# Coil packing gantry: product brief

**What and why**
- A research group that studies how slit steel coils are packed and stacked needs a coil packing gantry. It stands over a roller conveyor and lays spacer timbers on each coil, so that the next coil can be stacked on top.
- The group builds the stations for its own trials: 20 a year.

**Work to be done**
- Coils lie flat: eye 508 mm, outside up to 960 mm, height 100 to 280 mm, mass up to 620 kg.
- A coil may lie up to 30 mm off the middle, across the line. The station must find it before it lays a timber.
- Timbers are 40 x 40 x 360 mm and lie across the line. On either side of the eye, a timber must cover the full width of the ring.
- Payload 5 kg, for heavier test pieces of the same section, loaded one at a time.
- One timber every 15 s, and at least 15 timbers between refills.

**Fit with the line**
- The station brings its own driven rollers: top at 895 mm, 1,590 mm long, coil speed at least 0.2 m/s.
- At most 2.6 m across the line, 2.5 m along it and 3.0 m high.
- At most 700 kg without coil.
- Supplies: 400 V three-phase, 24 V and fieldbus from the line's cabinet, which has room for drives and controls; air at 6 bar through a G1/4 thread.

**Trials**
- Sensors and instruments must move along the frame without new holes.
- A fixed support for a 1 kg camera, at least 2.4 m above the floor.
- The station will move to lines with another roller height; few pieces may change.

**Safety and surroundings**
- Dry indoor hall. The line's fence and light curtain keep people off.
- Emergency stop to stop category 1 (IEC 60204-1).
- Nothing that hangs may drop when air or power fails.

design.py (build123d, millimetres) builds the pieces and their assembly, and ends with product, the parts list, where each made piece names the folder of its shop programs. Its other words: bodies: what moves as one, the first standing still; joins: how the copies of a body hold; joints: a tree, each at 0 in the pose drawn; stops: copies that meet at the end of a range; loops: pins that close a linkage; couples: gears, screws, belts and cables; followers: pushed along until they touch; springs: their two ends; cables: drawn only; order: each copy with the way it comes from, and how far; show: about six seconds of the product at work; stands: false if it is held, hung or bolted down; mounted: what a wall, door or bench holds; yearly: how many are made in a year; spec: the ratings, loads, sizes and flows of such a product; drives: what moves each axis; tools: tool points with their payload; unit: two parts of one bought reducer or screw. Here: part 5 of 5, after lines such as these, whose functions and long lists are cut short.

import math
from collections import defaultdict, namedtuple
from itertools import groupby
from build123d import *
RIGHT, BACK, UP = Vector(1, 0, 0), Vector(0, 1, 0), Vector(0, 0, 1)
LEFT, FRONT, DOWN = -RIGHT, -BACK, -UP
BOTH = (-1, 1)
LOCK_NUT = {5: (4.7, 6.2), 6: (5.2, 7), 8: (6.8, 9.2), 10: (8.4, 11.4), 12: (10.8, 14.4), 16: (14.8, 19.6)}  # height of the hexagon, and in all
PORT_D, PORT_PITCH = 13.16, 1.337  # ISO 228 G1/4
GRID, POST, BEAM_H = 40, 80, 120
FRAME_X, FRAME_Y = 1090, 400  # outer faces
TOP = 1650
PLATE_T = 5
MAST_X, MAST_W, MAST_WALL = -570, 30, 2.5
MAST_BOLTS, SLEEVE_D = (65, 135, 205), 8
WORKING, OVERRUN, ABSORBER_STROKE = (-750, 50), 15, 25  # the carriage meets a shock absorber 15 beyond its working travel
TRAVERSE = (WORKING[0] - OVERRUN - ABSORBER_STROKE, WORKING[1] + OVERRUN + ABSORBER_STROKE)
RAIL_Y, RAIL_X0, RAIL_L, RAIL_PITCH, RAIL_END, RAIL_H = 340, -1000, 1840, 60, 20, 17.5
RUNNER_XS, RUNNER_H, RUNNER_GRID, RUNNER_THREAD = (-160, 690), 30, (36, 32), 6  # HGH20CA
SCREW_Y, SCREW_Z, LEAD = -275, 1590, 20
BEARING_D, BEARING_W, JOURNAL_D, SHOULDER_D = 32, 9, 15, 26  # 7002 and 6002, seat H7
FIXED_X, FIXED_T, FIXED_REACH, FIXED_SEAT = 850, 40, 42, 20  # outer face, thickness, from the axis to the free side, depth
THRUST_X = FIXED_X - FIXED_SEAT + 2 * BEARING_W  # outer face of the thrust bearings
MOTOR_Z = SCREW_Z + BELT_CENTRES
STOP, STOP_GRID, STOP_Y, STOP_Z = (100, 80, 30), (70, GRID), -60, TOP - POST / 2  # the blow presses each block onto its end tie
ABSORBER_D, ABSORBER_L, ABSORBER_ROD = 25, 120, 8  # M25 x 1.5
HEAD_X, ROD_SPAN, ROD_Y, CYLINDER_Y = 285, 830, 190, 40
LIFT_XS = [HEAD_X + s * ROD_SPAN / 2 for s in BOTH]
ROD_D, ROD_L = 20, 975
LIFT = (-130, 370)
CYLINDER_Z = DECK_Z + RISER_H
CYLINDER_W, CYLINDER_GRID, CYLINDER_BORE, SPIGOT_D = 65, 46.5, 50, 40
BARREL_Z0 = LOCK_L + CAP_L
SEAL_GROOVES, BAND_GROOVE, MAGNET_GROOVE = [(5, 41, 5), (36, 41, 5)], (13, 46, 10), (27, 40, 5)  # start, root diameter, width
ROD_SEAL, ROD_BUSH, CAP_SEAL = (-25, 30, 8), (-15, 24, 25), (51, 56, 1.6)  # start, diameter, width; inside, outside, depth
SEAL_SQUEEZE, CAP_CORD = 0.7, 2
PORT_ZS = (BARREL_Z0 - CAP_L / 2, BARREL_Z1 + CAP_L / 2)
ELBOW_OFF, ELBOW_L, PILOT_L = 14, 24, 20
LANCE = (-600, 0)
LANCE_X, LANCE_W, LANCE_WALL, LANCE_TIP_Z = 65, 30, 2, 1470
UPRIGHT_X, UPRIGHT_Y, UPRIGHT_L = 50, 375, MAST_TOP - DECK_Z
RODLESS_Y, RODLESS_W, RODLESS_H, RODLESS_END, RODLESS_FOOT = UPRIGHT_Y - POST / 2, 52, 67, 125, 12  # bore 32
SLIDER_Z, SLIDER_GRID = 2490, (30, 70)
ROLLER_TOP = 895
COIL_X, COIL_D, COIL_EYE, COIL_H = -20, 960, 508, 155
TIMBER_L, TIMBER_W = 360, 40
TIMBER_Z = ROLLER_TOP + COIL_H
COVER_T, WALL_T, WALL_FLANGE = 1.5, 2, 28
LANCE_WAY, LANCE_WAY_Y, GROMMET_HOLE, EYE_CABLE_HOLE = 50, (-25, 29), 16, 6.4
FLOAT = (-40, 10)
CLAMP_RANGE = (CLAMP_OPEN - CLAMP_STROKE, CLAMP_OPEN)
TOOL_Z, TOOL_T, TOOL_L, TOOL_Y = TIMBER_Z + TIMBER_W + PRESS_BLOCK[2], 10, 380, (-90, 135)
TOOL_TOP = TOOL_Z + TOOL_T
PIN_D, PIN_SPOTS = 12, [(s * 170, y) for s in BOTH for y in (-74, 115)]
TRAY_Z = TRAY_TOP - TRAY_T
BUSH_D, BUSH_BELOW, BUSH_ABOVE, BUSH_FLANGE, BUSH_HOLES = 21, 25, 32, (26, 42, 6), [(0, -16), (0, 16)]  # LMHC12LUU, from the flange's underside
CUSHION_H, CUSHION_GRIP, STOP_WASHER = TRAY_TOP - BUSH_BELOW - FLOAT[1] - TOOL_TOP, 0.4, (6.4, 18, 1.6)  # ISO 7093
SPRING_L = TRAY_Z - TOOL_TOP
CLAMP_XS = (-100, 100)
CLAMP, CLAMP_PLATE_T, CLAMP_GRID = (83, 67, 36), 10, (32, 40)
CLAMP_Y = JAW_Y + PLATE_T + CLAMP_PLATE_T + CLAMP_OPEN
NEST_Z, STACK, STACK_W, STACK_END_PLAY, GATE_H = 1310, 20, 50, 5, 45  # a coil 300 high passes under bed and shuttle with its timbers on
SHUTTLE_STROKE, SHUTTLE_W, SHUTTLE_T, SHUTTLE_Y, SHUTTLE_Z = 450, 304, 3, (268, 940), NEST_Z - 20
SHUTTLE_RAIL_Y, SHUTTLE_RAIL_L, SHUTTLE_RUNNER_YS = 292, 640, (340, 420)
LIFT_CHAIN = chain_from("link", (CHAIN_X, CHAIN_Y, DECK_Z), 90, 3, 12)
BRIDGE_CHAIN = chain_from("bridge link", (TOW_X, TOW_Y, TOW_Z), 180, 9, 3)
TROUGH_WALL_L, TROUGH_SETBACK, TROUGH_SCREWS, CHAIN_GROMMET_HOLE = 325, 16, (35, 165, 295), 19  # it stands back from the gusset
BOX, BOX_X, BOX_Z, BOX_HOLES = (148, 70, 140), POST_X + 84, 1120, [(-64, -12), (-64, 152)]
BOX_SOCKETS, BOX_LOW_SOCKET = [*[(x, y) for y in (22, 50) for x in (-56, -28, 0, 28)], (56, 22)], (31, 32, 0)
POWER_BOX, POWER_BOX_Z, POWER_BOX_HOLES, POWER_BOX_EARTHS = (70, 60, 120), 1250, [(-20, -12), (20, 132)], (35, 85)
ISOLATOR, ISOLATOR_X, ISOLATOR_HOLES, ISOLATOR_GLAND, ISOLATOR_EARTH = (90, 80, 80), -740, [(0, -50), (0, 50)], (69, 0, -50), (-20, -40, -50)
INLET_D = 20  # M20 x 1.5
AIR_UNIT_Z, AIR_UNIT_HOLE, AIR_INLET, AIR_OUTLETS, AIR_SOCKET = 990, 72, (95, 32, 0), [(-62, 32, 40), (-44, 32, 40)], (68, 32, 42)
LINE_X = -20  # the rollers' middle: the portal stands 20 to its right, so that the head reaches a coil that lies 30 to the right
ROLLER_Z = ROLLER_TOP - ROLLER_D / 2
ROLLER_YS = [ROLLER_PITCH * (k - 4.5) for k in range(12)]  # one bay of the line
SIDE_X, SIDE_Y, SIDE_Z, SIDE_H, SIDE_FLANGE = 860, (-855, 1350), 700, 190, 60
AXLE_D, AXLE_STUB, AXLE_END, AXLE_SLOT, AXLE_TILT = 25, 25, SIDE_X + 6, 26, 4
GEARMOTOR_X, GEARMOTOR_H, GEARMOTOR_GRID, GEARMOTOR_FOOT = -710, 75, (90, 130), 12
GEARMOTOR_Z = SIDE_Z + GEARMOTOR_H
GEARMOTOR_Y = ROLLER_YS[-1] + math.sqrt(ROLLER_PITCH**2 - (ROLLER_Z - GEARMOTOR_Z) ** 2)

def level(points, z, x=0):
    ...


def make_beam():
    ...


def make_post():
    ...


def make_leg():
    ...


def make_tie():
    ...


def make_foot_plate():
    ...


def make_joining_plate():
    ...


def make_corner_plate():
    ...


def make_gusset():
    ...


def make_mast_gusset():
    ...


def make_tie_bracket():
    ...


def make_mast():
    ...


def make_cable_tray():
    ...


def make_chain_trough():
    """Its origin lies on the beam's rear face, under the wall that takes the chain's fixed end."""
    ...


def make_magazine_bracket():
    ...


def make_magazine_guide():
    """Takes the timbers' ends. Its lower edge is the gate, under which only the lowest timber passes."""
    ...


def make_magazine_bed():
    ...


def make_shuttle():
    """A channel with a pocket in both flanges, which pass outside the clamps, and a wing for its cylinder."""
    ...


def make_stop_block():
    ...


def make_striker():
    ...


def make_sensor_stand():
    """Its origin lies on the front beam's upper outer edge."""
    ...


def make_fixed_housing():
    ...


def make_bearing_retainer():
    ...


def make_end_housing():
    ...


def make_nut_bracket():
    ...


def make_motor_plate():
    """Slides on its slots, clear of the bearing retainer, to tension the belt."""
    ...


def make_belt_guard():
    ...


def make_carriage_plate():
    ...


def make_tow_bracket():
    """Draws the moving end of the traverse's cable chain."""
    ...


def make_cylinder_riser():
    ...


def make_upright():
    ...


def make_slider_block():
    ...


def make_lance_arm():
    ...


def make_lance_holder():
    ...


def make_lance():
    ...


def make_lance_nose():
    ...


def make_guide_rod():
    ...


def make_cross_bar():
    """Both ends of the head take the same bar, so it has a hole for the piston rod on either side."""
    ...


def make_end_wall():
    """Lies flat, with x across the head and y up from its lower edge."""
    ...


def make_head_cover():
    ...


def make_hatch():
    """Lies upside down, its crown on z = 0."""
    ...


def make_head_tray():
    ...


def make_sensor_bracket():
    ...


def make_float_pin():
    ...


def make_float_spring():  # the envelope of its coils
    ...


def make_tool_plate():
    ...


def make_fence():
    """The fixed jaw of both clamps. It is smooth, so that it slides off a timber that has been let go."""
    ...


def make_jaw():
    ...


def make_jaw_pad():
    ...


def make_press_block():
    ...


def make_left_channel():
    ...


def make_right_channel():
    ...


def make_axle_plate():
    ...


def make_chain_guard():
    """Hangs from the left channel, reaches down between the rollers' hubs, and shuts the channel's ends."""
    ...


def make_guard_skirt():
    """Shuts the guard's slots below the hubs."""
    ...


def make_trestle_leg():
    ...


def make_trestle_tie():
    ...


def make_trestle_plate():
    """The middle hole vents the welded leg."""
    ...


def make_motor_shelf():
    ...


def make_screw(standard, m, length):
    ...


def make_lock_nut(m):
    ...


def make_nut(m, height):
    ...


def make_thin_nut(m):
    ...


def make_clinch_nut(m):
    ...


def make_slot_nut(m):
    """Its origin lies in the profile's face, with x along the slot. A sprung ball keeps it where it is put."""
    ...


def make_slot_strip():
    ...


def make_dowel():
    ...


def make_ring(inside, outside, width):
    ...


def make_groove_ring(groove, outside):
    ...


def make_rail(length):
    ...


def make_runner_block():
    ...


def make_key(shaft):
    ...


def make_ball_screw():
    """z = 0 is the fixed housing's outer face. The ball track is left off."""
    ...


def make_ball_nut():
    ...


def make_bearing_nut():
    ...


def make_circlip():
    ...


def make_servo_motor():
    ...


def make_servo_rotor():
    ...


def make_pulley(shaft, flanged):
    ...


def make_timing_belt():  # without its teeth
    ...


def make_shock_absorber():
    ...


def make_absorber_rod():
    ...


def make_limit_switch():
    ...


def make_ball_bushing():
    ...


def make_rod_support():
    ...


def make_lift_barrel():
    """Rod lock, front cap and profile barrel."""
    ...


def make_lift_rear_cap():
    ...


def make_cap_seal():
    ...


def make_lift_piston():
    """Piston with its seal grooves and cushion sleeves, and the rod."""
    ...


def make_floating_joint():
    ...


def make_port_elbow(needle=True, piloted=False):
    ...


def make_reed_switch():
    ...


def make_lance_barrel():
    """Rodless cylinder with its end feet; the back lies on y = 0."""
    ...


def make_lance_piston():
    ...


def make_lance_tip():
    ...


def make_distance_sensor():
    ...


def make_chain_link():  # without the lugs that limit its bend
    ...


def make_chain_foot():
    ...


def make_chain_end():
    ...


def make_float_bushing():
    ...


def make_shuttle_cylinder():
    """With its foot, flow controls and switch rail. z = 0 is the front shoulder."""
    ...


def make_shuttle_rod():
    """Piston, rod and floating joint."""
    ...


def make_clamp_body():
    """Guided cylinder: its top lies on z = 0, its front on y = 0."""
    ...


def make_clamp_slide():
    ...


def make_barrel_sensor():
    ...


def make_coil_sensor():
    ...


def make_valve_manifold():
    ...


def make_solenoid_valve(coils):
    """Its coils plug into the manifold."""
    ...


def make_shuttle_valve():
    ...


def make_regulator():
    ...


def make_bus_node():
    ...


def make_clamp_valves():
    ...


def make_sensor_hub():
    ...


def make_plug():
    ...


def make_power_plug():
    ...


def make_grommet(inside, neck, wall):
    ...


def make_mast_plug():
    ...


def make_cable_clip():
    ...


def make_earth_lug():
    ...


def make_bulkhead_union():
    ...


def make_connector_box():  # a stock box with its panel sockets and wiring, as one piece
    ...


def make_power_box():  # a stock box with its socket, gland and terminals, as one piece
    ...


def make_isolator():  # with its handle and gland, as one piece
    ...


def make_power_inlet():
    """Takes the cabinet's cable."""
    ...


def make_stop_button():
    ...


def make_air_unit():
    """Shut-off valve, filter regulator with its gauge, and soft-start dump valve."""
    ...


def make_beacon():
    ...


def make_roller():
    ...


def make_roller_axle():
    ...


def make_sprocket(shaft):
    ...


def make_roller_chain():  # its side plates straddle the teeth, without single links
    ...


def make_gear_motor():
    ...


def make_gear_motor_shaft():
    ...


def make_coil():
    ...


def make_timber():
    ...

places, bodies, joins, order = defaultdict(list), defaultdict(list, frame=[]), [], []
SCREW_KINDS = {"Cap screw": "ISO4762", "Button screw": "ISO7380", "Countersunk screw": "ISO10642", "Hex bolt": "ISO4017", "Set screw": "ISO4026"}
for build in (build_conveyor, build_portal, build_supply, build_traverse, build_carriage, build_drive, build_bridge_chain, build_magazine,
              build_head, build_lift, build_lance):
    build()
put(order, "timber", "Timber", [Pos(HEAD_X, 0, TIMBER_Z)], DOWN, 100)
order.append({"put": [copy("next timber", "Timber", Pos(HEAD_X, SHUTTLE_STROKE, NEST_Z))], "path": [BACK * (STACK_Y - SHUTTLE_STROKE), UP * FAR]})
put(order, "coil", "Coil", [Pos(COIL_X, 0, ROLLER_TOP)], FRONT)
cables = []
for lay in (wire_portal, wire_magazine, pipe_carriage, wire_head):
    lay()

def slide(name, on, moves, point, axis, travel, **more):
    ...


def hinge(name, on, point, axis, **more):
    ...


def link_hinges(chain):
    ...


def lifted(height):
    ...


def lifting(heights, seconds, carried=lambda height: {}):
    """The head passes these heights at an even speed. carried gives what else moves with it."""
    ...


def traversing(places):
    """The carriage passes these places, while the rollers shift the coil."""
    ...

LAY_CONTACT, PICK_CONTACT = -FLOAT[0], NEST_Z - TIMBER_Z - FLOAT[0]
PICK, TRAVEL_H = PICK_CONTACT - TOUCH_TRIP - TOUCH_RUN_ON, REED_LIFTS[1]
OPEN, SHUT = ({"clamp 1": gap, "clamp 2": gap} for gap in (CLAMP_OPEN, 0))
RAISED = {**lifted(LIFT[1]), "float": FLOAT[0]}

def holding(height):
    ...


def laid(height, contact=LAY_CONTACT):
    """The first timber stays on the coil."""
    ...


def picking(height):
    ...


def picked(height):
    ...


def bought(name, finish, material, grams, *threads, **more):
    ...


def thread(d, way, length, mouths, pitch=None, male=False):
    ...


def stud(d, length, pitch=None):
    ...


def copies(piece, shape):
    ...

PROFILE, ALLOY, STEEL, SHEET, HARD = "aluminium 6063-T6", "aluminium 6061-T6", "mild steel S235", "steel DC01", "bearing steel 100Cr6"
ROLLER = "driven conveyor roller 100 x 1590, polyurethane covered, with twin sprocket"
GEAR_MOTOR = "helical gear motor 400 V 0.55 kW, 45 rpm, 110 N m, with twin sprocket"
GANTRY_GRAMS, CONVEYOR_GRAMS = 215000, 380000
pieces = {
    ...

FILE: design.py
    "Bulkhead union": bought("push-in bulkhead union 6, M12 x 1", "nickel", "brass C360", 25, stud(12, 16, 1)),
    "Connector box": bought("prewired signal box IP65, 24 V, multipole socket to 10 x M12", "light grey paint", "aluminium A380", 1000,
                            thread(12, DOWN, 10, level(BOX_SOCKETS, BOX[2]), 1), thread(12, UP, 10, [BOX_LOW_SOCKET], 1),
                            thread(22, FRONT, 18, [(0, BOX[1], BOX[2] / 2)], 1)),
    "Power box": bought("prewired servo power box IP65, 630 V 14 A, gland to socket M17, two earth studs", "light grey paint", "aluminium A380", 550,
                        thread(17, DOWN, 10, [(0, POWER_BOX[1] / 2, POWER_BOX[2])], 1),
                        thread(5, LEFT, 12, [(POWER_BOX[0] / 2, POWER_BOX[1] / 2, z) for z in POWER_BOX_EARTHS])),
    "Isolator": bought("lockable motor isolator IP65, 400 V 16 A, with gland and earth stud", "light grey paint", "aluminium A380", 550,
                       thread(5, BACK, 12, [ISOLATOR_EARTH]), thread(INLET_D, UP, 12, [(0, 0, -ISOLATOR[2])], 1.5)),
    "Power inlet": bought("panel plug size 3A, three phases and earth, 400 V 10 A, in a screw-in housing M20", "grey paint", "zinc", 50, stud(INLET_D, 9, 1.5)),
    "Stop button": bought("emergency stop button 22 mm, two channels", "red plastic", "PA6", 50, stud(22, 15, 1)),
    "Air unit": bought("air service unit G1/4: shut-off, 40 um filter, regulator, soft-start dump valve 24 V 2 W", "light grey paint", "aluminium A380", 1000,
                       thread(PORT_D, LEFT, 11, [AIR_INLET], PORT_PITCH), thread(12, LEFT, 10, [AIR_SOCKET], 1)),
    "Beacon": bought("green LED signal beacon 24 V 3 W with M8 stud", "#b9efd0 plastic", "PC", 380, stud(8, 16)),
    "Roller": bought(ROLLER, "#c8921c plastic", STEEL, 13500),
    "Roller axle": bought(ROLLER, "steel", "steel C45", 6600, thread(12, UP, AXLE_STUB - 2, [(0, 0, SIDE_X - PLATE_T + 2)], male=True)),
    "Roller sprocket": bought(ROLLER, "blackened steel", "steel C45", 500),
    "Gear motor": bought(GEAR_MOTOR, "#56707f paint", "aluminium A380", 13000),
    "Gear motor shaft": bought(GEAR_MOTOR, "steel", "steel C45", 1300),
    "Motor sprocket": bought(GEAR_MOTOR, "blackened steel", "steel C45", 500),
    "Roller chain": bought("roller chain ISO 606 08B-1, 40 links", "blackened steel", "steel C45", 350),
    "Timber": bought("spacer timber 40 x 40 x 360", "pine", "pine", 290, prop=True),
    "Coil": bought("wrapped slit steel coil 960 / 508 x 155", "#4d5a45 plastic", "steel DC01", 620000, prop=True),
    **{f"Slot nut M{m}": bought(f"roll-in slot nut M{m} with spring ball, slot 8", "zinc steel", "steel C45", 11, thread(m, DOWN, 7.5, [(0, 0, -3.3)])) for m in (4, 5, 8)},
    "Lock nut M5": {"bought": "ISO7040 M5"},
    "Lock nut M6": {"bought": "ISO7040 M6"},
    "Lock nut M8": {"bought": "ISO7040 M8"},
    "Lock nut M10": {"bought": "ISO10511 M10"},
    "Lock nut M12": {"bought": "ISO7040 M12"},
    "Lock nut M16": {"bought": "ISO10511 M16x1.5"},
    "Rod nut M10": {"bought": "ISO10511 M10x1.25"},
    "Nut M12": {"bought": "ISO4032 M12"},
    "Thin nut M12": {"bought": "ISO4035 M12x1"},
    "Thin nut M16": {"bought": "ISO4035 M16x1.5"},
    "Clinch nut M4": {"bought": "CLINCH M4"},
    "Clinch nut M5": {"bought": "CLINCH M5"},
}
pieces.update({piece: {"bought": piece.replace(kind, standard)} for kind, standard in SCREW_KINDS.items() for piece in places if piece.startswith(kind)})
for piece, entry in pieces.items():
    if "bought" not in entry:
        entry.setdefault("folder", piece.lower().replace(" ", "_"))

if __name__ == "__main__":
    assembly = Compound(children=[
        *copies("Beam", make_beam()),  # Beam
        *copies("Post", make_post()),  # Post
        *copies("Leg", make_leg()),  # Leg
        *copies("Tie", make_tie()),  # Tie
        *copies("Upright", make_upright()),  # Upright
        *copies("Mast", make_mast()),  # Mast
        *copies("Foot plate", make_foot_plate()),  # Foot plate
        *copies("Joining plate", make_joining_plate()),  # Joining plate
        *copies("Corner plate", make_corner_plate()),  # Corner plate
        *copies("Gusset", make_gusset()),  # Gusset
        *copies("Mast gusset", make_mast_gusset()),  # Mast gusset
        *copies("Tie bracket", make_tie_bracket()),  # Tie bracket
        *copies("Lance arm", make_lance_arm()),  # Lance arm
        *copies("Cross bar", make_cross_bar()),  # Cross bar
        *copies("Fence", make_fence()),  # Fence
        *copies("Jaw", make_jaw()),  # Jaw
        *copies("Axle plate", make_axle_plate()),  # Axle plate
        *copies("Magazine bracket", make_magazine_bracket()),  # Magazine bracket
        *copies("Left guide", make_magazine_guide()),  # Left guide
        *copies("Right guide", make_magazine_guide()),  # Right guide
        *copies("Magazine bed", make_magazine_bed()),  # Magazine bed
        *copies("Shuttle", make_shuttle()),  # Shuttle
        *copies("Sensor stand", make_sensor_stand()),  # Sensor stand
        *copies("Stop block", make_stop_block()),  # Stop block
        *copies("Striker", make_striker()),  # Striker
        *copies("Bearing retainer", make_bearing_retainer()),  # Bearing retainer
        *copies("Fixed housing", make_fixed_housing()),  # Fixed housing
        *copies("End housing", make_end_housing()),  # End housing
        *copies("Nut bracket", make_nut_bracket()),  # Nut bracket
        *copies("Motor plate", make_motor_plate()),  # Motor plate
        *copies("Carriage plate", make_carriage_plate()),  # Carriage plate
        *copies("Cylinder riser", make_cylinder_riser()),  # Cylinder riser
        *copies("Slider block", make_slider_block()),  # Slider block
        *copies("Tool plate", make_tool_plate()),  # Tool plate
        *copies("Press block", make_press_block()),  # Press block
        *copies("Cable tray", make_cable_tray()),  # Cable tray
        *copies("Chain trough", make_chain_trough()),  # Chain trough
        *copies("Tow bracket", make_tow_bracket()),  # Tow bracket
        *copies("Belt guard", make_belt_guard()),  # Belt guard
        *copies("Sensor bracket", make_sensor_bracket()),  # Sensor bracket
        *copies("Lance holder", make_lance_holder()),  # Lance holder
        *copies("Lance", make_lance()),  # Lance
        *copies("Lance nose", make_lance_nose()),  # Lance nose
        *copies("Guide rod", make_guide_rod()),  # Guide rod
        *copies("End wall", make_end_wall()),  # End wall
        *copies("Head cover", make_head_cover()),  # Head cover
        *copies("Hatch", make_hatch()),  # Hatch
        *copies("Head tray", make_head_tray()),  # Head tray
        *copies("Float pin", make_float_pin()),  # Float pin
        *copies("Float spring", make_float_spring()),  # Float spring
        *copies("Jaw pad", make_jaw_pad()),  # Jaw pad
        *copies("Left channel", make_left_channel()),  # Left channel
        *copies("Right channel", make_right_channel()),  # Right channel
        *copies("Trestle leg", make_trestle_leg()),  # Trestle leg
        *copies("Trestle tie", make_trestle_tie()),  # Trestle tie
        *copies("Trestle plate", make_trestle_plate()),  # Trestle plate
        *copies("Motor shelf", make_motor_shelf()),  # Motor shelf
        *copies("Chain guard", make_chain_guard()),  # Chain guard
        *copies("Guard skirt", make_guard_skirt()),  # Guard skirt
        *copies("Rail", make_rail(RAIL_L)),  # Rail
        *copies("Shuttle rail", make_rail(SHUTTLE_RAIL_L)),  # Shuttle rail
        *copies("Slot strip", make_slot_strip()),  # Slot strip
        *copies("Dowel", make_dowel()),  # Dowel
        *copies("Runner block", make_runner_block()),  # Runner block
        *copies("Ball screw", make_ball_screw()),  # Ball screw
        *copies("Ball nut", make_ball_nut()),  # Ball nut
        *copies("Thrust bearing outer ring", make_ring(20.5, BEARING_D, BEARING_W)),  # Thrust bearing outer ring
        *copies("Thrust bearing inner ring", make_ring(JOURNAL_D, 20.4, BEARING_W)),  # Thrust bearing inner ring
        *copies("Bearing outer ring", make_ring(20.5, BEARING_D, BEARING_W)),  # Bearing outer ring
        *copies("Bearing inner ring", make_ring(JOURNAL_D, 20.4, BEARING_W)),  # Bearing inner ring
        *copies("Bearing nut", make_bearing_nut()),  # Bearing nut
        *copies("Circlip", make_circlip()),  # Circlip
        *copies("Servo motor", make_servo_motor()),  # Servo motor
        *copies("Servo rotor", make_servo_rotor()),  # Servo rotor
        *copies("Screw key", make_key(12)),  # Screw key
        *copies("Motor key", make_key(14)),  # Motor key
        *copies("Screw pulley", make_pulley(12, flanged=False)),  # Screw pulley
        *copies("Motor pulley", make_pulley(14, flanged=True)),  # Motor pulley
        *copies("Timing belt", make_timing_belt()),  # Timing belt
        *copies("Shock absorber", make_shock_absorber()),  # Shock absorber
        *copies("Absorber rod", make_absorber_rod()),  # Absorber rod
        *copies("Absorber nut", make_thin_nut(ABSORBER_D)),  # Absorber nut
        *copies("Limit switch", make_limit_switch()),  # Limit switch
        *copies("Ball bushing", make_ball_bushing()),  # Ball bushing
        *copies("Rod support", make_rod_support()),  # Rod support
        *copies("Lift barrel", make_lift_barrel()),  # Lift barrel
        *copies("Lift rear cap", make_lift_rear_cap()),  # Lift rear cap
        *copies("Lift piston", make_lift_piston()),  # Lift piston
        *copies("Piston seal", make_groove_ring(SEAL_GROOVES[0], CYLINDER_BORE + 2 * SEAL_SQUEEZE)),  # Piston seal
        *copies("Wear band", make_groove_ring(BAND_GROOVE, CYLINDER_BORE - 0.06)),  # Wear band
        *copies("Piston magnet", make_groove_ring(MAGNET_GROOVE, CYLINDER_BORE - 1)),  # Piston magnet
        *copies("Rod bush", make_ring(ROD_D + 0.06, *ROD_BUSH[1:])),  # Rod bush
        *copies("Cap seal", make_cap_seal()),  # Cap seal
        *copies("Rod seal", make_ring(ROD_D - 2 * SEAL_SQUEEZE, *ROD_SEAL[1:])),  # Rod seal
        *copies("Floating joint", make_floating_joint()),  # Floating joint
        *copies("Check valve", make_port_elbow(piloted=True)),  # Check valve
        *copies("Vent elbow", make_port_elbow(needle=False)),  # Vent elbow
        *copies("Flow control", make_port_elbow()),  # Flow control
        *copies("Reed switch", make_reed_switch()),  # Reed switch
        *copies("Lance barrel", make_lance_barrel()),  # Lance barrel
        *copies("Lance piston", make_lance_piston()),  # Lance piston
        *copies("Lance tip", make_lance_tip()),  # Lance tip
        *copies("Distance sensor", make_distance_sensor()),  # Distance sensor
        *copies("Chain link", make_chain_link()),  # Chain link
        *copies("Chain foot", make_chain_foot()),  # Chain foot
        *copies("Chain end", make_chain_end()),  # Chain end
        *copies("Float bushing", make_float_bushing()),  # Float bushing
        *copies("Float cushion", make_ring(PIN_D - CUSHION_GRIP, BUSH_D, CUSHION_H)),  # Float cushion
        *copies("Stop washer", make_ring(*STOP_WASHER)),  # Stop washer
        *copies("Shuttle cylinder", make_shuttle_cylinder()),  # Shuttle cylinder
        *copies("Shuttle rod", make_shuttle_rod()),  # Shuttle rod
        *copies("Clamp body", make_clamp_body()),  # Clamp body
        *copies("Clamp slide", make_clamp_slide()),  # Clamp slide
        *copies("Photo sensor", make_barrel_sensor()),  # Photo sensor
        *copies("Touch sensor", make_barrel_sensor()),  # Touch sensor
        *copies("Coil sensor", make_coil_sensor()),  # Coil sensor
        *copies("Valve manifold", make_valve_manifold()),  # Valve manifold
        *copies("Lift valve", make_solenoid_valve(coils=2)),  # Lift valve
        *copies("Lock valve", make_solenoid_valve(coils=1)),  # Lock valve
        *copies("Lance valve", make_solenoid_valve(coils=2)),  # Lance valve
        *copies("Shuttle valve", make_shuttle_valve()),  # Shuttle valve
        *copies("Regulator", make_regulator()),  # Regulator
        *copies("Bus node", make_bus_node()),  # Bus node
        *copies("Clamp valves", make_clamp_valves()),  # Clamp valves
        *copies("Sensor hub", make_sensor_hub()),  # Sensor hub
        *copies("Plug", make_plug()),  # Plug
        *copies("Encoder plug", make_plug()),  # Encoder plug
        *copies("Bus plug", make_plug()),  # Bus plug
        *copies("Servo plug", make_power_plug()),  # Servo plug
        *copies("Chain grommet", make_grommet(16, CHAIN_GROMMET_HOLE, WALL_T)),  # Chain grommet
        *copies("Grommet", make_grommet(11, GROMMET_HOLE, COVER_T)),  # Grommet
        *copies("Lance grommet", make_grommet(11, GROMMET_HOLE, LANCE_WALL)),  # Lance grommet
        *copies("Small grommet", make_grommet(4, EYE_CABLE_HOLE, COVER_T)),  # Small grommet
        *copies("Mast plug", make_mast_plug()),  # Mast plug
        *copies("Cable clip", make_cable_clip()),  # Cable clip
        *copies("Earth lug", make_earth_lug()),  # Earth lug
        *copies("Spacer sleeve", make_ring(5.3, SLEEVE_D, MAST_W)),  # Spacer sleeve
        *copies("Bulkhead union", make_bulkhead_union()),  # Bulkhead union
        *copies("Connector box", make_connector_box()),  # Connector box
        *copies("Power box", make_power_box()),  # Power box
        *copies("Isolator", make_isolator()),  # Isolator
        *copies("Power inlet", make_power_inlet()),  # Power inlet
        *copies("Stop button", make_stop_button()),  # Stop button
        *copies("Air unit", make_air_unit()),  # Air unit
        *copies("Beacon", make_beacon()),  # Beacon
        *copies("Roller", make_roller()),  # Roller
        *copies("Roller axle", make_roller_axle()),  # Roller axle
        *copies("Roller sprocket", make_sprocket(27)),  # Roller sprocket
        *copies("Gear motor", make_gear_motor()),  # Gear motor
        *copies("Gear motor shaft", make_gear_motor_shaft()),  # Gear motor shaft
        *copies("Motor sprocket", make_sprocket(25)),  # Motor sprocket
        *copies("Roller chain", make_roller_chain()),  # Roller chain
        *copies("Timber", make_timber()),  # Timber
        *copies("Coil", make_coil()),  # Coil
        *copies("Slot nut M4", make_slot_nut(4)),  # Slot nut M4
        *copies("Slot nut M5", make_slot_nut(5)),  # Slot nut M5
        *copies("Slot nut M8", make_slot_nut(8)),  # Slot nut M8
        *copies("Lock nut M5", make_lock_nut(5)),  # Lock nut M5
        *copies("Lock nut M6", make_lock_nut(6)),  # Lock nut M6
        *copies("Lock nut M8", make_lock_nut(8)),  # Lock nut M8
        *copies("Lock nut M10", make_lock_nut(10)),  # Lock nut M10
        *copies("Lock nut M12", make_lock_nut(12)),  # Lock nut M12
        *copies("Lock nut M16", make_lock_nut(16)),  # Lock nut M16
        *copies("Rod nut M10", make_lock_nut(10)),  # Rod nut M10
        *copies("Nut M12", make_nut(12, LOCK_NUT[12][0])),  # Nut M12
        *copies("Thin nut M12", make_thin_nut(12)),  # Thin nut M12
        *copies("Thin nut M16", make_thin_nut(16)),  # Thin nut M16
        *copies("Clinch nut M4", make_clinch_nut(4)),  # Clinch nut M4
        *copies("Clinch nut M5", make_clinch_nut(5)),  # Clinch nut M5
        *copies("Button screw M3x8", make_screw("ISO7380", 3, 8)),  # Button screw M3x8
        *copies("Button screw M4x10", make_screw("ISO7380", 4, 10)),  # Button screw M4x10
        *copies("Button screw M5x8", make_screw("ISO7380", 5, 8)),  # Button screw M5x8
        *copies("Button screw M5x10", make_screw("ISO7380", 5, 10)),  # Button screw M5x10
        *copies("Button screw M5x12", make_screw("ISO7380", 5, 12)),  # Button screw M5x12
        *copies("Button screw M5x20", make_screw("ISO7380", 5, 20)),  # Button screw M5x20
        *copies("Button screw M5x25", make_screw("ISO7380", 5, 25)),  # Button screw M5x25
        *copies("Cap screw M3x12", make_screw("ISO4762", 3, 12)),  # Cap screw M3x12
        *copies("Cap screw M4x8", make_screw("ISO4762", 4, 8)),  # Cap screw M4x8
        *copies("Cap screw M4x10", make_screw("ISO4762", 4, 10)),  # Cap screw M4x10
        *copies("Cap screw M4x12", make_screw("ISO4762", 4, 12)),  # Cap screw M4x12
        *copies("Cap screw M4x16", make_screw("ISO4762", 4, 16)),  # Cap screw M4x16
        *copies("Cap screw M4x30", make_screw("ISO4762", 4, 30)),  # Cap screw M4x30
        *copies("Cap screw M4x40", make_screw("ISO4762", 4, 40)),  # Cap screw M4x40
        *copies("Cap screw M5x12", make_screw("ISO4762", 5, 12)),  # Cap screw M5x12
        *copies("Cap screw M5x16", make_screw("ISO4762", 5, 16)),  # Cap screw M5x16
        *copies("Cap screw M5x20", make_screw("ISO4762", 5, 20)),  # Cap screw M5x20
        *copies("Cap screw M5x45", make_screw("ISO4762", 5, 45)),  # Cap screw M5x45
        *copies("Cap screw M5x55", make_screw("ISO4762", 5, 55)),  # Cap screw M5x55
        *copies("Cap screw M6x10", make_screw("ISO4762", 6, 10)),  # Cap screw M6x10
        *copies("Cap screw M6x12", make_screw("ISO4762", 6, 12)),  # Cap screw M6x12
        *copies("Cap screw M6x20", make_screw("ISO4762", 6, 20)),  # Cap screw M6x20
        *copies("Cap screw M6x25", make_screw("ISO4762", 6, 25)),  # Cap screw M6x25
        *copies("Cap screw M6x35", make_screw("ISO4762", 6, 35)),  # Cap screw M6x35
        *copies("Cap screw M8x10", make_screw("ISO4762", 8, 10)),  # Cap screw M8x10
        *copies("Cap screw M8x16", make_screw("ISO4762", 8, 16)),  # Cap screw M8x16
        *copies("Cap screw M8x20", make_screw("ISO4762", 8, 20)),  # Cap screw M8x20
        *copies("Cap screw M8x25", make_screw("ISO4762", 8, 25)),  # Cap screw M8x25
        *copies("Cap screw M8x35", make_screw("ISO4762", 8, 35)),  # Cap screw M8x35
        *copies("Cap screw M8x40", make_screw("ISO4762", 8, 40)),  # Cap screw M8x40
        *copies("Cap screw M8x50", make_screw("ISO4762", 8, 50)),  # Cap screw M8x50
        *copies("Cap screw M8x100", make_screw("ISO4762", 8, 100)),  # Cap screw M8x100
        *copies("Countersunk screw M8x30", make_screw("ISO10642", 8, 30)),  # Countersunk screw M8x30
        *copies("Hex bolt M10x30", make_screw("ISO4017", 10, 30)),  # Hex bolt M10x30
        *copies("Hex bolt M12x40", make_screw("ISO4017", 12, 40)),  # Hex bolt M12x40
        *copies("Set screw M4x10", make_screw("ISO4026", 4, 10)),  # Set screw M4x10
    ])

product = {
    "name": "Coil packing gantry",
    "yearly": 20,
    "pieces": pieces,
    "bodies": bodies,
    "joins": joins,

    "joints": [
        slide("traverse", "frame", "carriage", (RUNNER_XS[1], -RAIL_Y, TOP + RAIL_H / 2), RIGHT, TRAVERSE),
        slide("lift", "carriage", "head", (LIFT_XS[0], CYLINDER_Y, CYLINDER_Z), UP, LIFT),
        slide("lance", "carriage", "lance", (UPRIGHT_X, RODLESS_Y - RODLESS_W / 2, SLIDER_Z), UP, LANCE),
        slide("float", "head", "tool", (HEAD_X + PIN_SPOTS[0][0], PIN_SPOTS[0][1], TRAY_Z), UP, FLOAT, holds_by="load", after=lifted(TRAVEL_H)),
        slide("shuttle", "frame", "shuttle", (HEAD_X, SHUTTLE_RUNNER_YS[0], SHUTTLE_Z - RAIL_H / 2), FRONT, (0, SHUTTLE_STROKE), after=RAISED),
        *[slide(f"absorber {k}", "frame", f"absorber {k}", (s * (FRAME_X - POST - ABSORBER_L + 10), STOP_Y, STOP_Z), RIGHT * s, (0, ABSORBER_STROKE)) for k, s in enumerate(BOTH, 1)],
        *[slide(f"clamp {k}", "tool", f"jaw {k}", (HEAD_X + x, CLAMP_Y, TOOL_Z - CLAMP[2] / 2), BACK, CLAMP_RANGE) for k, x in enumerate(CLAMP_XS, 1)],
        hinge("ball screw", "frame", (THRUST_X - BEARING_W, SCREW_Y, SCREW_Z), RIGHT),
        hinge("servo rotor", "frame", (FIXED_X, SCREW_Y, MOTOR_Z), RIGHT),
        *link_hinges(LIFT_CHAIN),
        *link_hinges(BRIDGE_CHAIN),
        hinge("conveyor shaft", "frame", (LINE_X + GEARMOTOR_X, GEARMOTOR_Y, GEARMOTOR_Z), LEFT),
        *[hinge(f"roller {k}", "frame", (LINE_X, y, ROLLER_Z), LEFT) for k, y in enumerate(ROLLER_YS, 1)],
        slide("coil", "frame", "coil", (COIL_X, 0, ROLLER_TOP), BACK, (-350, 650), loose=True),  # the rollers carry it by friction
        # The clamps take a timber up and let it go by friction
        slide("timber", "tool", "timber", (HEAD_X, 0, TIMBER_Z + TIMBER_W / 2), DOWN, (0, LIFT[1] + FLOAT[0]), loose=True, after={**RAISED, **OPEN}),
        slide("next timber", "shuttle", "next timber", (HEAD_X, SHUTTLE_STROKE, NEST_Z + TIMBER_W / 2), UP, (0, LIFT[1] - PICK_CONTACT), loose=True,
              after={**RAISED, **OPEN, "timber": LIFT[1] + FLOAT[0], "shuttle": SHUTTLE_STROKE}),
    ],
    "stops": [
        *[{"joint": "traverse", "at": end, "between": [f"Striker-{k}", f"Shock absorber-{k}"]} for k, end in enumerate(TRAVERSE, 1)],
        *[{"joint": f"absorber {k}", "at": end, "between": [f"Absorber rod-{k}", f"Shock absorber-{k}"]} for k in (1, 2) for end in (0, ABSORBER_STROKE)],
        *[{"joint": "shuttle", "at": end, "between": ["Shuttle rod-1", "Shuttle cylinder-1"]} for end in (0, SHUTTLE_STROKE)],
        {"joint": "lift", "at": LIFT[0], "between": ["Lift piston-1", "Lift barrel-1"]},
        {"joint": "lift", "at": LIFT[1], "between": ["Lift piston-1", "Lift rear cap-1"]},
        *[{"joint": "lance", "at": end, "between": ["Lance piston-1", "Lance barrel-1"]} for end in LANCE],
        *[{"joint": "float", "at": end, "between": [stop, "Float bushing-1"]} for end, stop in zip(FLOAT, ("Stop washer-1", "Float cushion-1"))],
        *[{"joint": f"clamp {k}", "at": end, "between": [f"Clamp slide-{k}", f"Clamp body-{k}"]} for k in (1, 2) for end in CLAMP_RANGE],
    ],
    "followers": [{"joint": f"absorber {k}", "between": [f"Absorber rod-{k}", f"Striker-{k}"], "toward": -1} for k in (1, 2)],
    "loops": [{"between": [f"{chain.name} {len(chain.angles)}", body], "at": chain.pins[-1], "axis": BACK} for chain, body in ((LIFT_CHAIN, "head"), (BRIDGE_CHAIN, "frame"))],
    "couples": [
        {"follows": "ball screw", "drive": "traverse", "ratio": -360 / LEAD, "between": ["Ball screw-1", "Ball nut-1"], "unit": True},
        {"follows": "servo rotor", "drive": "ball screw", "between": ["Motor pulley-1", "Screw pulley-1"], "belt": "Timing belt-1"},
        {"follows": f"roller {len(ROLLER_YS)}", "drive": "conveyor shaft", "between": [f"Roller sprocket-{len(ROLLER_YS)}", "Motor sprocket-1"], "belt": f"Roller chain-{len(ROLLER_YS)}"},
        *[{"follows": f"roller {k}", "drive": f"roller {k + 1}", "between": [f"Roller sprocket-{k}", f"Roller sprocket-{k + 1}"], "belt": f"Roller chain-{k}"}
          for k in range(len(ROLLER_YS) - 1, 0, -1)],
    ],
    "springs": [{"copy": f"Float spring-{k}", "from": ["tool", (HEAD_X + x, y, TOOL_TOP)], "to": ["head", (HEAD_X + x, y, TOOL_TOP + SPRING_L)]}
                for k, (x, y) in enumerate(PIN_SPOTS, 1)],
    # Cylinders are rated at 5 bar and peak at 6. The screw gives 2 pi x 1.27 N m x 0.9 / 20 mm, and three times that at peak; its drive is limited to 2,400 rpm.
    "drives": [
        {"joint": "traverse", "by": ["Servo motor-1", "Servo rotor-1"], "rated": 359, "peak": 1077, "speed": 800, "brake": True},
        {"joint": "lift", "by": ["Lift barrel-1", "Lift piston-1"], "rated": 1650, "peak": 1980, "speed": 300, "brake": True},  # both cylinders and both rod locks as one
        {"joint": "lance", "by": ["Lance barrel-1", "Lance piston-1"], "rated": 400, "peak": 480, "speed": 600, "brake": True},  # its clamping unit holds it
        {"joint": "shuttle", "by": ["Shuttle cylinder-1", "Shuttle rod-1"], "rated": 206, "peak": 247, "speed": 400},
        *[{"joint": f"clamp {k}", "by": [f"Clamp body-{k}", f"Clamp slide-{k}"], "rated": 157, "peak": 188, "speed": 100} for k in (1, 2)],
        {"joint": "conveyor shaft", "by": ["Gear motor-1", "Gear motor shaft-1"], "rated": 110, "peak": 200, "speed": 270},
    ],
    "tools": [{"on": "Tool plate-1", "at": (HEAD_X, 0, TIMBER_Z + TIMBER_W / 2), "payload_kg": 5}],
    # Supply rails, all from the line's cabinet, which holds each one's breaker or fuse:
    #   servo drive output with overload trip, 3 x 200 V, 2.8 A rated and 8.4 A peak, and its brake output, 24 V 0.3 A: power box, M17 plugs,
    #     and the screened 9 mm cable (4 x 0.75 mm2 with earth, and a pair for the brake) to the servo motor
    #   encoder supply, 5 V 0.2 A, from the servo drive: connector box, 8-pole plugs, and the screened 6 mm cable on the tray's other side
    #   24 V 4 A and fieldbus: Y-coded plugs and the 7 mm cable through the bridge's chain to the bus node; from there four reed switches, and by
    #     IO-Link the valve terminal (five coils), the lance's sensor, and through the lift's chain the head's hub (two valve outputs, three sensors)
    #   24 V 0.5 A and IO-Link from the PLC: the magazine's hub, with the shuttle valve, two reed switches and the low-stock sensor
    #   24 V 0.5 A from the PLC and safety relay: reference sensor, two slow-down and two limit switches, beacon and dump valve, each by its own lead
    #   inverter output with overload trip, 3 x 400 V 1.5 A: power inlet, isolator, and the 10 mm cable (4 x 1.5 mm2 with earth) to the gear motor
    #   earth, 6 mm2, on screws of their own: power box to portal and cable tray, portal to right channel, isolator to left channel
    # Air, 6 bar, through the soft-start dump valve to the shuttle valve, and through the bridge's chain to the valve terminal:
    #   lift: the valve's A side feeds the rod chambers through the check valves' meter-in needles (300 mm/s up). Its B side only pilots the check
    #     valves, so the head sinks by its weight on the meter-out needles (150 mm/s), and stands when the valve centres. The dark tubes vent the cap chambers.
    #   locks: the 3/2 valve releases both rod locks and the lance's clamping unit, and vents them by its spring, whatever the other valves do
    #   lance: one regulator limits it to 2 bar, 160 N and 50 N m on its guide; the other regulator feeds the clamps (5 bar)
    # The stop button's two channels open the safety relay (stop category 1): the servo brakes at peak torque, within 50 mm, and then loses its torque
    # and shuts its brake; the conveyor stops and the air is vented. With no braking at all, an absorber takes the carriage's 60 J.
    # The rollers run only with the lance up, and the shuttle only with the head at the top and the carriage at 0.
    # The line's fence and light curtain keep people off the moving parts.
    "cables": cables,
    "order": order,
    "show": [
        *lifting((0, LAY_CONTACT, 100, TRAVEL_H), 0.7, holding),
        *traversing([*range(-50, -500, -50), *range(-500, 1, 50)]),
        {"move": {"lance": LANCE[0]}, "seconds": 1},
        *lifting((TRAVEL_H, 100, LAY_CONTACT, 0), 1.3, lambda height: {**holding(height), "lance": LANCE[0] * height / TRAVEL_H}),
        {"move": OPEN, "seconds": 0.25},
        *lifting((0, LAY_CONTACT, 100, 200, 300, LIFT[1]), 1.25, laid),
        {"move": {"shuttle": SHUTTLE_STROKE}, "seconds": 1.15},
        *lifting((LIFT[1], PICK_CONTACT, PICK), 0.6, picking),
        {"move": SHUT, "seconds": 0.25},
        *lifting((PICK, PICK_CONTACT, LIFT[1]), 0.35, picked),
    ],
    "stands": False,
    "mounted": [*[f"Foot plate-{k}" for k in range(1, 5)], *[f"Trestle plate-{k}" for k in (1, 3, 5, 7)]],
    "spec": {
        "grams": GANTRY_GRAMS + CONVEYOR_GRAMS,
        "mates": [["Air unit-1", "G1/4"]],
        "flows": [{"of": "air", "bar": 6, "in": (LIFT_XS[0], CYLINDER_Y - CYLINDER_W / 2 - ELBOW_OFF, CYLINDER_Z + PORT_ZS[0] - ELBOW_L + 2),
                   "out": (LIFT_XS[0], CYLINDER_Y - CYLINDER_BORE / 2 + 5, CYLINDER_Z + BARREL_Z0 + 5)}],
    },
}
